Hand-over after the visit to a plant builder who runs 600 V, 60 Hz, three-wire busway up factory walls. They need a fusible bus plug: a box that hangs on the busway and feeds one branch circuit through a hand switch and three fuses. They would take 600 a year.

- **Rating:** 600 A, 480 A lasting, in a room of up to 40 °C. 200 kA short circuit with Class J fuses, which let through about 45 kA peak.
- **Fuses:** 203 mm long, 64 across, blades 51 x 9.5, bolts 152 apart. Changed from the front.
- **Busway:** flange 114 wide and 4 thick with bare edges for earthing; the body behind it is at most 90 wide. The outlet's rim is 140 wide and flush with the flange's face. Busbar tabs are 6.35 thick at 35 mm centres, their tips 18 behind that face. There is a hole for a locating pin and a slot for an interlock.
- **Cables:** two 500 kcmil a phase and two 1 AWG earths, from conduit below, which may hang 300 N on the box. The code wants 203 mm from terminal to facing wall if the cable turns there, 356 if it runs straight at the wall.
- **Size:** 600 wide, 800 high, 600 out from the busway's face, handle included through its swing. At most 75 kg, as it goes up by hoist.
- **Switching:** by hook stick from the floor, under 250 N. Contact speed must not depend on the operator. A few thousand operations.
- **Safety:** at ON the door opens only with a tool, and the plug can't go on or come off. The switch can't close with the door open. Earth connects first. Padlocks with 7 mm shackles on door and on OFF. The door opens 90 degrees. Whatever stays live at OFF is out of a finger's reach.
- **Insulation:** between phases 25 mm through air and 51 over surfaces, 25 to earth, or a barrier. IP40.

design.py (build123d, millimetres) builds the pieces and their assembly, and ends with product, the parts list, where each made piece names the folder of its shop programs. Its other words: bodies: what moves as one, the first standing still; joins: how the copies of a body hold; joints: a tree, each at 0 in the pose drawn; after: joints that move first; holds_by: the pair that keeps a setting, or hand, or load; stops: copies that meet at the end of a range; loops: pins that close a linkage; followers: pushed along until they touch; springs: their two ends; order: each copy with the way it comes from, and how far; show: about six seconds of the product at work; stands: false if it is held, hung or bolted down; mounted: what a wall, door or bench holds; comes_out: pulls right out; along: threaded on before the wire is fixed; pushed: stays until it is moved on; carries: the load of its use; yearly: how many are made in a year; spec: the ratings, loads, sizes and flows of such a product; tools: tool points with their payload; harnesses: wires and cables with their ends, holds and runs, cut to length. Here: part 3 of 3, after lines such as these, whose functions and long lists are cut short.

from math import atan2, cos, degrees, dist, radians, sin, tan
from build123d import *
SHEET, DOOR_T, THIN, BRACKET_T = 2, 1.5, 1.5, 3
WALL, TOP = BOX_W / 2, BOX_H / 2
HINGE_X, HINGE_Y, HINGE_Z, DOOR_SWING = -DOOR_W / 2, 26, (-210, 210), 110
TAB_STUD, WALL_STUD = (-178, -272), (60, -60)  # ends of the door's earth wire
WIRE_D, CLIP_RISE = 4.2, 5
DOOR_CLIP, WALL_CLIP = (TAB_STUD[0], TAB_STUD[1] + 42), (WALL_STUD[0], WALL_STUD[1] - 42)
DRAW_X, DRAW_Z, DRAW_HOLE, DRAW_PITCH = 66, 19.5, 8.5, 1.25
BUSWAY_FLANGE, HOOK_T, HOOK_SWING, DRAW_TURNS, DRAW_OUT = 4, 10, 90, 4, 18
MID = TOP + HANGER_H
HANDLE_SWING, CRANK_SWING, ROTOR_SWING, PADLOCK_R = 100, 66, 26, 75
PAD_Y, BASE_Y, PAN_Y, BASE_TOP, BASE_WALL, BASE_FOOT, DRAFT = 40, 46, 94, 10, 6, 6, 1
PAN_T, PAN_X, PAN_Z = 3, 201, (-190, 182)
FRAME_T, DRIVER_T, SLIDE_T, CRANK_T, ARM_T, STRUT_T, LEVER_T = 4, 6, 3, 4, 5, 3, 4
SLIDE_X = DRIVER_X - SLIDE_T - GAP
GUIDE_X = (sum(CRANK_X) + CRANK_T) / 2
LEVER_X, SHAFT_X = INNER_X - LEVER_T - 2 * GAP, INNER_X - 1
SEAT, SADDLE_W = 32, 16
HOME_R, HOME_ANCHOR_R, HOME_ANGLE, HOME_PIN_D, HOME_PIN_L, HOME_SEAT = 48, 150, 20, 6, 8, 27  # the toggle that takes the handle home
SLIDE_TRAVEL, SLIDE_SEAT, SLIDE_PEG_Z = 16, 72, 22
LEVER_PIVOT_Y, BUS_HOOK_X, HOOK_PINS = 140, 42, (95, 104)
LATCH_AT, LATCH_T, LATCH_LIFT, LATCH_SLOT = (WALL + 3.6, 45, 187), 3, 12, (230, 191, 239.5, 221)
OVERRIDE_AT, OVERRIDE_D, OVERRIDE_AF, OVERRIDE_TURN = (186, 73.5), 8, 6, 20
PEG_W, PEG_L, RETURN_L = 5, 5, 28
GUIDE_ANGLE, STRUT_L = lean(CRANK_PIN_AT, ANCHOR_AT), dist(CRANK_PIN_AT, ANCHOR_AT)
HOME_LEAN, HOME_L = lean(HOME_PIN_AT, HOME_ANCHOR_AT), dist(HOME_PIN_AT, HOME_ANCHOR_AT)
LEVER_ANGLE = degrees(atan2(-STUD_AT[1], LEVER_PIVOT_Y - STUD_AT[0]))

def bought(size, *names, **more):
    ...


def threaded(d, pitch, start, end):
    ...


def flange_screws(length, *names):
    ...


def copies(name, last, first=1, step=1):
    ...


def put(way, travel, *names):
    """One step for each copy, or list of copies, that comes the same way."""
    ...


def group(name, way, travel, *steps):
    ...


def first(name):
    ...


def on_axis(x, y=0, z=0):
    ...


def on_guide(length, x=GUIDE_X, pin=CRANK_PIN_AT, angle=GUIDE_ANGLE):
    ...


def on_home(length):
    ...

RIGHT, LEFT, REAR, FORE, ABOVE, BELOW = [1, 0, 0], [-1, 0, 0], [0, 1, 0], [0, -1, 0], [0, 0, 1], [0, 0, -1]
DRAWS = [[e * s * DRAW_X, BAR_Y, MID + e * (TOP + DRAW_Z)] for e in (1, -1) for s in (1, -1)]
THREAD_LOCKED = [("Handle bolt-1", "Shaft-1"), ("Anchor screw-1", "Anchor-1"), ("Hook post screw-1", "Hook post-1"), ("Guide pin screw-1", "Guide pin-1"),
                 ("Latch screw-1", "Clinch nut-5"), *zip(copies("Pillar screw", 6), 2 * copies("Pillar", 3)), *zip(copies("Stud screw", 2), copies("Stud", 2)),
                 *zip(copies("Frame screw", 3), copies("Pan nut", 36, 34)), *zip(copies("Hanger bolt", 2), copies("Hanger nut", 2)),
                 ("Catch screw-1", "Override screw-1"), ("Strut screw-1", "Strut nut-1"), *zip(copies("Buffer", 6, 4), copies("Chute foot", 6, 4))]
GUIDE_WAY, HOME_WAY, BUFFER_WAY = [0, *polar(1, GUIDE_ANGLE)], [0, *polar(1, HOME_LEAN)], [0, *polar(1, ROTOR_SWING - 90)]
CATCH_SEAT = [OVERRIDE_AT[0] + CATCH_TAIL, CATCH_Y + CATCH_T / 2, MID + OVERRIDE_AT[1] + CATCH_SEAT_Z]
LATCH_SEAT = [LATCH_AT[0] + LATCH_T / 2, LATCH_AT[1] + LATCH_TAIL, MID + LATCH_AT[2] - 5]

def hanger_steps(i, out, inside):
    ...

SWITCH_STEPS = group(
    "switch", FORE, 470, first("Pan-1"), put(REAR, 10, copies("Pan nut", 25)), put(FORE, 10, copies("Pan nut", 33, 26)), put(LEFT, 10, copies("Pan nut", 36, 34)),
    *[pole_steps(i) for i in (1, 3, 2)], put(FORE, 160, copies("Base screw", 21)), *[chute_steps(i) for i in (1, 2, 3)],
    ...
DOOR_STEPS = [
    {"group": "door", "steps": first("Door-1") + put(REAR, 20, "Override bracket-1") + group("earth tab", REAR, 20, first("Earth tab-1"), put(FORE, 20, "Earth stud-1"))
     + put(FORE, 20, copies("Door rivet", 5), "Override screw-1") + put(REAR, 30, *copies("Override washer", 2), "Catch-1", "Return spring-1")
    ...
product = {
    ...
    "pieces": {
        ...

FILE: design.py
        **flange_screws(10, "Pan screw", "Shield screw"), **flange_screws(16, "Base screw", "Post screw", "Clip screw"), **flange_screws(20, "Pad screw", "Chute screw"),
        **bought("ISO7045 M6x10", "Conduit screw"), **bought("ISO4762 M4x6", "Catch screw"), **bought("ISO4762 M6x80", "Stab screw"),
        **bought("ISO4017 M6x16", "Liner screw", "Latch screw", "Hoist screw"), **bought("ISO4017 M6x20", "Earth lug bolt"), **bought("ISO4017 M6x30", "Blade bolt"),
        **bought("ISO4017 M6x10", "Latch bracket screw"), **bought("ISO4017 M6x12", "Frame screw"), **bought("ISO4017 M8x16", "Pillar screw", "Stud screw", "Anchor screw"),
        **bought("ISO4017 M8x20", "Guide pin screw", "Hook post screw"), **bought("ISO4017 M8x50, nylon patch", "Draw bolt"),
        **bought("ISO4017 M12x25", "Hanger bolt", "Handle bolt"), **bought("ISO4017 M12x40", "Terminal bolt"),
        **bought("ISO4026 M20x25", "Lug screw"), **bought("ISO4026 M12x20", "Earth lug screw"),
        **bought("ISO7040 M5", "Earth nut"), **bought("ISO4032 M5", "Strut nut"), **bought("ISO4032 M12", "Hanger nut", "Trapped nut"),
        **bought("ISO7040 M6", "Liner nut", "Blade nut", "Buffer nut", "Earth lug nut", "Hoist nut"), **bought("CLINCH M6", "Clinch nut", "Pan nut"), **bought("STUD M5x12", "Earth stud"),
        **bought("ISO7089 M6", "Liner washer"), **bought("ISO7089 M8", "Draw washer", "Override washer"), **bought("ISO7089 M10", "Latch washer"),
        **bought("ISO7089 M16", "Journal washer"), **bought("ISO7089 M24", "Shaft washer"),
        **bought("DIN6799 8", "Hook clip"), **bought("DIN6799 10", "Anchor clip"),
        **bought("wide washer ISO 7093 4", "Catch washer", material="steel", finish="zinc steel"),
        **bought("wide washer ISO 7093 6", "Blade washer", material="steel", finish="zinc steel"),
        **bought("shoulder screw 6x8 M5", "Strut screw", material="steel", finish="blackened steel", threads=threaded(5, 0.8, HOME_PIN_L, 17.5)),
        **bought("disc spring DIN 2093 C 20, 250 N as fitted", "Contact spring washer", material="spring steel", finish="blackened steel"),
        **bought("hardened dowel pin ISO 8734 12x50", "Crank pin", material="bearing steel 100Cr6", finish="steel"),
        **bought("ISO2338 6x8", "Hanger pin"), **bought("spring pin ISO 8752 4x32", "Crossbar pin", material="spring steel", finish="blackened steel"),
        **bought("spring pin ISO 8752 4x20", "Hook pin", "Stop pin", material="spring steel", finish="blackened steel"),
        **bought("coiled spring pin ISO 8750 6x14", "Driver pin", material="spring steel", finish="blackened steel"),
        **bought("adhesive cable clip 4", "Cable clip", material="PA6", finish="white plastic"),
    },
    "bodies": {
        "box": ["Wrapper-1"],
        "handle": ["Shaft-1", "Driver-1", "Hub-1", "Handle-1", "Handle washer-1", "Handle bolt-1", "Driver pin-1", "Shaft washer-1", "Journal washer-1"],
        "crank": ["Crank pin-1", *copies("Crank", 2), "Crank spacer-1"],
        "upper strut": ["Upper strut-1"],
        "lower strut": ["Lower strut-1"],
        "handle strut 1": ["Handle strut-1"],
        "handle strut 2": ["Handle strut-2"],
        "rotor": ["Rotor arm-1", "Stud-2", "Stud screw-2", "Crossbar-1", *copies("Crossbar pin", 2), *copies("Blade", 6), *copies("Blade bolt", 6),
                  *copies("Blade nut", 6), *copies("Contact spring washer", 12), *copies("Blade washer", 12), *copies("Pivot bush", 6), *copies("Blade spacer", 3)],
        "busway hook": ["Busway hook-1", *copies("Hook pin", 2)],
        "slide": ["Slide-1"],
        "latch": ["Latch-1"],
        "door": ["Door-1", "Door gasket-1", "Earth tab-1", "Earth stud-1", "Earth nut-1", "Cable clip-1", "Override bracket-1", *copies("Door rivet", 5),
                 *copies("Override washer", 2), *copies("Hinge leaf", 2), *copies("Leaf rivet", 4)],
        "catch": ["Catch-1", "Override screw-1", "Catch washer-1", "Catch screw-1"],
        **{f"draw bolt {i}": [f"Draw bolt-{i}"] for i in range(1, 5)},
        **{f"hook {i}": [f"Hook-{i}"] for i in range(1, 5)},
    },
    "joins": [
        ["Door gasket-1", "Door-1", "glue"], ["Stab gasket-1", "Wrapper-1", "glue"], ["Shaft seal-1", "Right wall-1", "glue"],
        ["Cable clip-1", "Door-1", "glue"], ["Cable clip-2", "Left wall-1", "glue"],
        # Studs and nuts are self-clinching: the sheet flows into a groove under them
        ["Earth stud-1", "Earth tab-1", "press"], ["Earth stud-2", "Left wall-1", "press"],
        *[[nut, "Wrapper-1", "press"] for nut in copies("Clinch nut", 4)], *[[nut, "Right wall-1", "press"] for nut in copies("Clinch nut", 6, 5)],
        *[[nut, "Pan-1", "press"] for nut in copies("Pan nut", 36)],
        *[[pin, "Busway hook-1", "press"] for pin in copies("Hook pin", 2)],
        *[["Crank pin-1", crank, "press"] for crank in copies("Crank", 2)],
        *[[pin, "Crossbar-1", "press"] for pin in copies("Crossbar pin", 2)],
        *[[f"Hanger pin-{i + 1}", f"Hanger plate-{i // 2 + 1}", "press"] for i in range(4)],
        *[[f"Hanger bar-{i}", f"Hanger plate-{i}", "weld"] for i in (1, 2)],  # MIG fillets
        *[[f"Hook seat-{i + 1}", f"Hanger bar-{i // 2 + 1}", "weld"] for i in range(4)],
        *[[f"Stop pin-{i}", f"Hook seat-{i}", "press"] for i in range(1, 5)], ["Driver pin-1", "Driver-1", "press"],
        *[[screw, nut, "glue"] for screw, nut in THREAD_LOCKED],  # screwed tight with thread lock, which a spanner undoes
        *[[f"Arc plate-{i + 1}", f"Cheek-{i // 6 * 2 + side}", "stake"] for i in range(18) for side in (1, 2)],
    ],
    "joints": [
        {"name": "handle", "type": "hinge", "on": "box", "moves": "handle", "at": on_axis(PAN_X), "axis": RIGHT, "range": [0, HANDLE_SWING]},
        {"name": "handle strut 2", "type": "hinge", "on": "box", "moves": "handle strut 2", "at": on_home(HOME_L), "axis": LEFT, "range": [-1, 36]},
        {"name": "handle strut 1", "type": "slide", "on": "handle strut 2", "moves": "handle strut 1", "at": on_home(0), "axis": HOME_WAY, "range": [-1, 24]},
        {"name": "crank", "type": "hinge", "on": "box", "moves": "crank", "at": on_axis(GUIDE_X), "axis": RIGHT, "range": [0, CRANK_SWING]},
        {"name": "rotor", "type": "hinge", "on": "box", "moves": "rotor", "at": on_axis(0), "axis": RIGHT, "range": [0, ROTOR_SWING],
         "holds_by": ["Post-1", "Blade-2"]},  # at each end the main spring holds it too, through the crank pin
        # Both struts ride on crank pin and anchor, which end their travel a little inside these ranges
        {"name": "lower strut", "type": "hinge", "on": "box", "moves": "lower strut", "at": on_guide(STRUT_L), "axis": LEFT, "range": [-1, 23]},
        {"name": "upper strut", "type": "slide", "on": "lower strut", "moves": "upper strut", "at": on_guide(0), "axis": GUIDE_WAY, "range": [-9, 9]},
        {"name": "busway hook", "type": "hinge", "on": "box", "moves": "busway hook", "at": on_axis(LEVER_X, LEVER_PIVOT_Y), "axis": RIGHT, "range": [-2 * LEVER_ANGLE, 0]},
        {"name": "slide", "type": "slide", "on": "box", "moves": "slide", "at": on_axis(SLIDE_X), "axis": FORE, "range": [0, SLIDE_TRAVEL]},
        {"name": "latch", "type": "hinge", "on": "box", "moves": "latch", "at": [LATCH_AT[0], LATCH_AT[1], MID + LATCH_AT[2]], "axis": LEFT, "range": [0, LATCH_LIFT]},
        {"name": "door", "type": "hinge", "on": "box", "moves": "door", "at": [HINGE_X, HINGE_Y, MID], "axis": BELOW, "range": [0, DOOR_SWING],
         "after": {"handle": HANDLE_SWING, "latch": LATCH_LIFT}, "holds_by": "hand"},
        {"name": "override", "type": "hinge", "on": "door", "moves": "catch", "at": [OVERRIDE_AT[0], 0, MID + OVERRIDE_AT[1]], "axis": REAR, "range": [0, OVERRIDE_TURN]},
        *[{"name": f"hook {i}", "type": "hinge", "on": "box", "moves": f"hook {i}", "at": at, "axis": FORE, "range": [0, HOOK_SWING],
           "after": {f"draw {i}": 360 * DRAW_TURNS}, "holds_by": [f"Hook-{i}", f"Hook seat-{i}"]} for i, at in enumerate(DRAWS, 1)],
        # Tight at 6 N m; its nylon patch turns the hook, and locks it. When a bolt is loosened its head stays on the washer, and the hook backs off the flange
        *[{"name": f"draw {i}", "type": "screw", "on": f"hook {i}", "moves": f"draw bolt {i}", "at": at, "axis": FORE, "pitch": DRAW_PITCH,
           "range": [0, 360 * DRAW_OUT / DRAW_PITCH], "comes_out": True} for i, at in enumerate(DRAWS, 1)],
    ],
    "loops": [{"between": ["handle strut 1", "handle"], "at": on_home(0), "axis": RIGHT}],
    "followers": [
        {"joint": "crank", "between": ["Crank pin-1", "Driver-1"], "pushed": True},  # only to dead centre: then the main spring throws it
        {"joint": "rotor", "between": ["Rotor arm-1", "Crank pin-1"], "pushed": True},
        {"joint": "lower strut", "between": ["Lower strut-1", "Crank pin-1"], "pushed": True},
        {"joint": "upper strut", "between": ["Upper strut-1", "Crank pin-1"], "toward": -1},
        {"joint": "busway hook", "between": ["Busway hook-1", "Stud-2"], "pushed": True},
        {"joint": "slide", "between": ["Slide-1", "Door-1", "Shaft-1"], "toward": 1},
    ],
    "stops": [
        *[{"joint": "handle", "at": at, "between": ["Driver-1", "Stud-1"]} for at in (0, HANDLE_SWING)],
        *[{"joint": "rotor", "at": at, "between": ["Blade-3", buffer]} for at, buffer in ((0, "Buffer-2"), (ROTOR_SWING, "Buffer-5"))],
        *[{"joint": "latch", "at": at, "between": ["Latch-1", "Latch bracket-1"]} for at in (0, LATCH_LIFT)],
        *[{"joint": "override", "at": at, "between": ["Catch-1", "Override bracket-1"]} for at in (0, OVERRIDE_TURN)],
        *[{"joint": f"hook {i}", "at": at, "between": [f"Hook-{i}", f"Stop pin-{i}"]} for i in range(1, 5) for at in (0, HOOK_SWING)],
        {"joint": "door", "at": DOOR_SWING, "between": ["Door-1", "Hinge strap-1"]},
    ],
    "springs": [
        {"copy": "Main spring-1", "from": ["upper strut", on_guide(SEAT)], "to": ["lower strut", on_guide(STRUT_L - SEAT)]},
        {"copy": "Handle spring-1", "from": ["handle strut 1", on_home(HOME_SEAT)], "to": ["handle strut 2", on_home(HOME_L - HOME_SEAT)]},
        {"copy": "Slide spring-1", "from": ["slide", on_axis(SLIDE_X + SLIDE_T / 2, SLIDE_SEAT, SLIDE_PEG_Z)], "to": ["box", on_axis(SLIDE_X + SLIDE_T / 2, PAN_Y, SLIDE_PEG_Z)]},
        {"copy": "Return spring-1", "from": ["catch", CATCH_SEAT], "to": ["door", CATCH_SEAT[:2] + [CATCH_SEAT[2] + RETURN_L]]},
        {"copy": "Return spring-2", "from": ["latch", LATCH_SEAT], "to": ["box", LATCH_SEAT[:2] + [LATCH_SEAT[2] - RETURN_L]]},
    ],
    "order": [
        *first("Wrapper-1"),
        *put(ABOVE, 20, copies("Clinch nut", 4)), *put(BELOW, 20, "Liner-1", "Conduit plate-1", copies("Conduit screw", 4)), *put(ABOVE, 20, copies("Liner rivet", 13)),
        *put(ABOVE, 20, copies("Liner screw", 2)), *put(BELOW, 15, copies("Liner washer", 2), copies("Liner nut", 2)),
        *group("earth lug", FORE, 40, first("Earth lug-1"), put(BELOW, 30, copies("Earth lug screw", 2))),
        *put(REAR, 30, copies("Earth lug bolt", 2)), *put(FORE, 30, copies("Earth lug nut", 2)),
        *put(REAR, 30, "Guide pin-1", copies("Earth finger", 2), copies("Earth rivet", 4)), *put(FORE, 30, "Backing plate-1", "Guide pin screw-1"),
        *hanger_steps(1, ABOVE, BELOW), *hanger_steps(2, BELOW, ABOVE),
        *SWITCH_STEPS, *put(LEFT, 20, "Hook pin-2"), *put(REAR, 90, copies("Pan screw", 8), copies("Stab screw", 4), "Stab gasket-1"),
        *group("left wall", LEFT, 40, first("Left wall-1"), put(LEFT, 20, "Earth stud-2", "Hoist eye-1", copies("Hoist screw", 2)),
               put(RIGHT, 20, "Earth nut-2", "Cable clip-2", copies("Hoist nut", 2))),
        *put(RIGHT, 80, "Shaft washer-1"),
        *group("right wall", RIGHT, 80, first("Right wall-1"), put(LEFT, 20, copies("Clinch nut", 6, 5)),
               put(RIGHT, 30, "Lock bracket-1", copies("Lock rivet", 4), "Shaft seal-1", "Hoist eye-2", copies("Hoist screw", 4, 3)),
               put(LEFT, 20, copies("Hoist nut", 4, 3))),
        *put(ABOVE, 20, copies("Seam screw", 10)), *put(BELOW, 20, copies("Seam screw", 20, 11)), *put(REAR, 20, copies("Seam screw", 30, 21)),
        *put(RIGHT, 80, "Hub-1", "Handle-1", "Handle washer-1", "Handle bolt-1"),
        *DOOR_STEPS,
    ],
    "show": [
        {"move": {"handle": HANDLE_SWING}, "seconds": 1.2},
        {"move": {"latch": LATCH_LIFT}, "seconds": 0.3},
        {"move": {"door": 100}, "seconds": 1.5},
        {"move": {"door": 0}, "seconds": 1.5},
        {"move": {"latch": 0}, "seconds": 0.3},
        {"move": {"handle": 0}, "seconds": 1.2},
    ],
    "harnesses": [{
        "name": "Door earth",
        # Each ring lies under its nut, and the wire starts at the ring's barrel, beside the nut
        "ends": {"door": {"on": "Earth stud-1", "by": "ring M5", "at": [TAB_STUD[0], DOOR_T + THIN, MID + TAB_STUD[1]], "out": ABOVE, "row": REAR},
                 "box": {"on": "Earth stud-2", "by": "ring M5", "at": [SHEET - WALL, WALL_STUD[0], MID + WALL_STUD[1]], "out": BELOW, "row": RIGHT}},
        "holds": {"door clip": {"by": "Cable clip-1", "at": [DOOR_CLIP[0], DOOR_T + CLIP_RISE, MID + DOOR_CLIP[1]], "along": ABOVE},
                  "wall clip": {"by": "Cable clip-2", "at": [SHEET - WALL + CLIP_RISE, WALL_CLIP[0], MID + WALL_CLIP[1]], "along": ABOVE}},
        "runs": [["door", 32, "door clip", 220, [-165, 50, MID - 165], "wall clip", 32, "box"]],
        "wires": [["PE", "door.1", "box.1", "4 mm2 green-yellow flex"]],
    }],
    "carries": [{"on": ["Conduit plate-1"], "newtons": 300}],  # conduit and cables
    "spec": {
        "volts": 600, "amps": 600, "hz": 60, "ka": 200, "watts_lost": 250, "grams": 64000,
        "ip": 40,  # on the busway, with seam sealer in the corner reliefs, which is not drawn
        "mates": [["Hanger bar-1", "busway housing 114"], ["Finger-3", "busbar tab 6.35"], ["Load lug-2", "Class J 600 A"], ["Load lug-2", "cable 500 kcmil"]],
        "swap": {"pull": FORE, "grip": "Wrapper-1", "release": "draw 1", "live": False, "tools": True},  # at OFF, with all four hooks loosened and swung aside
        "work": [{"drive": "handle", "by": "arm", "out": "rotor", "travel": ROTOR_SWING}],
        "loads": [{"joint": "handle", "newtons": 250}],
    },
    "stands": False,
    "mounted": copies("Hanger bar", 2),  # the busway's flanges are clamped between the bars and their hooks
}
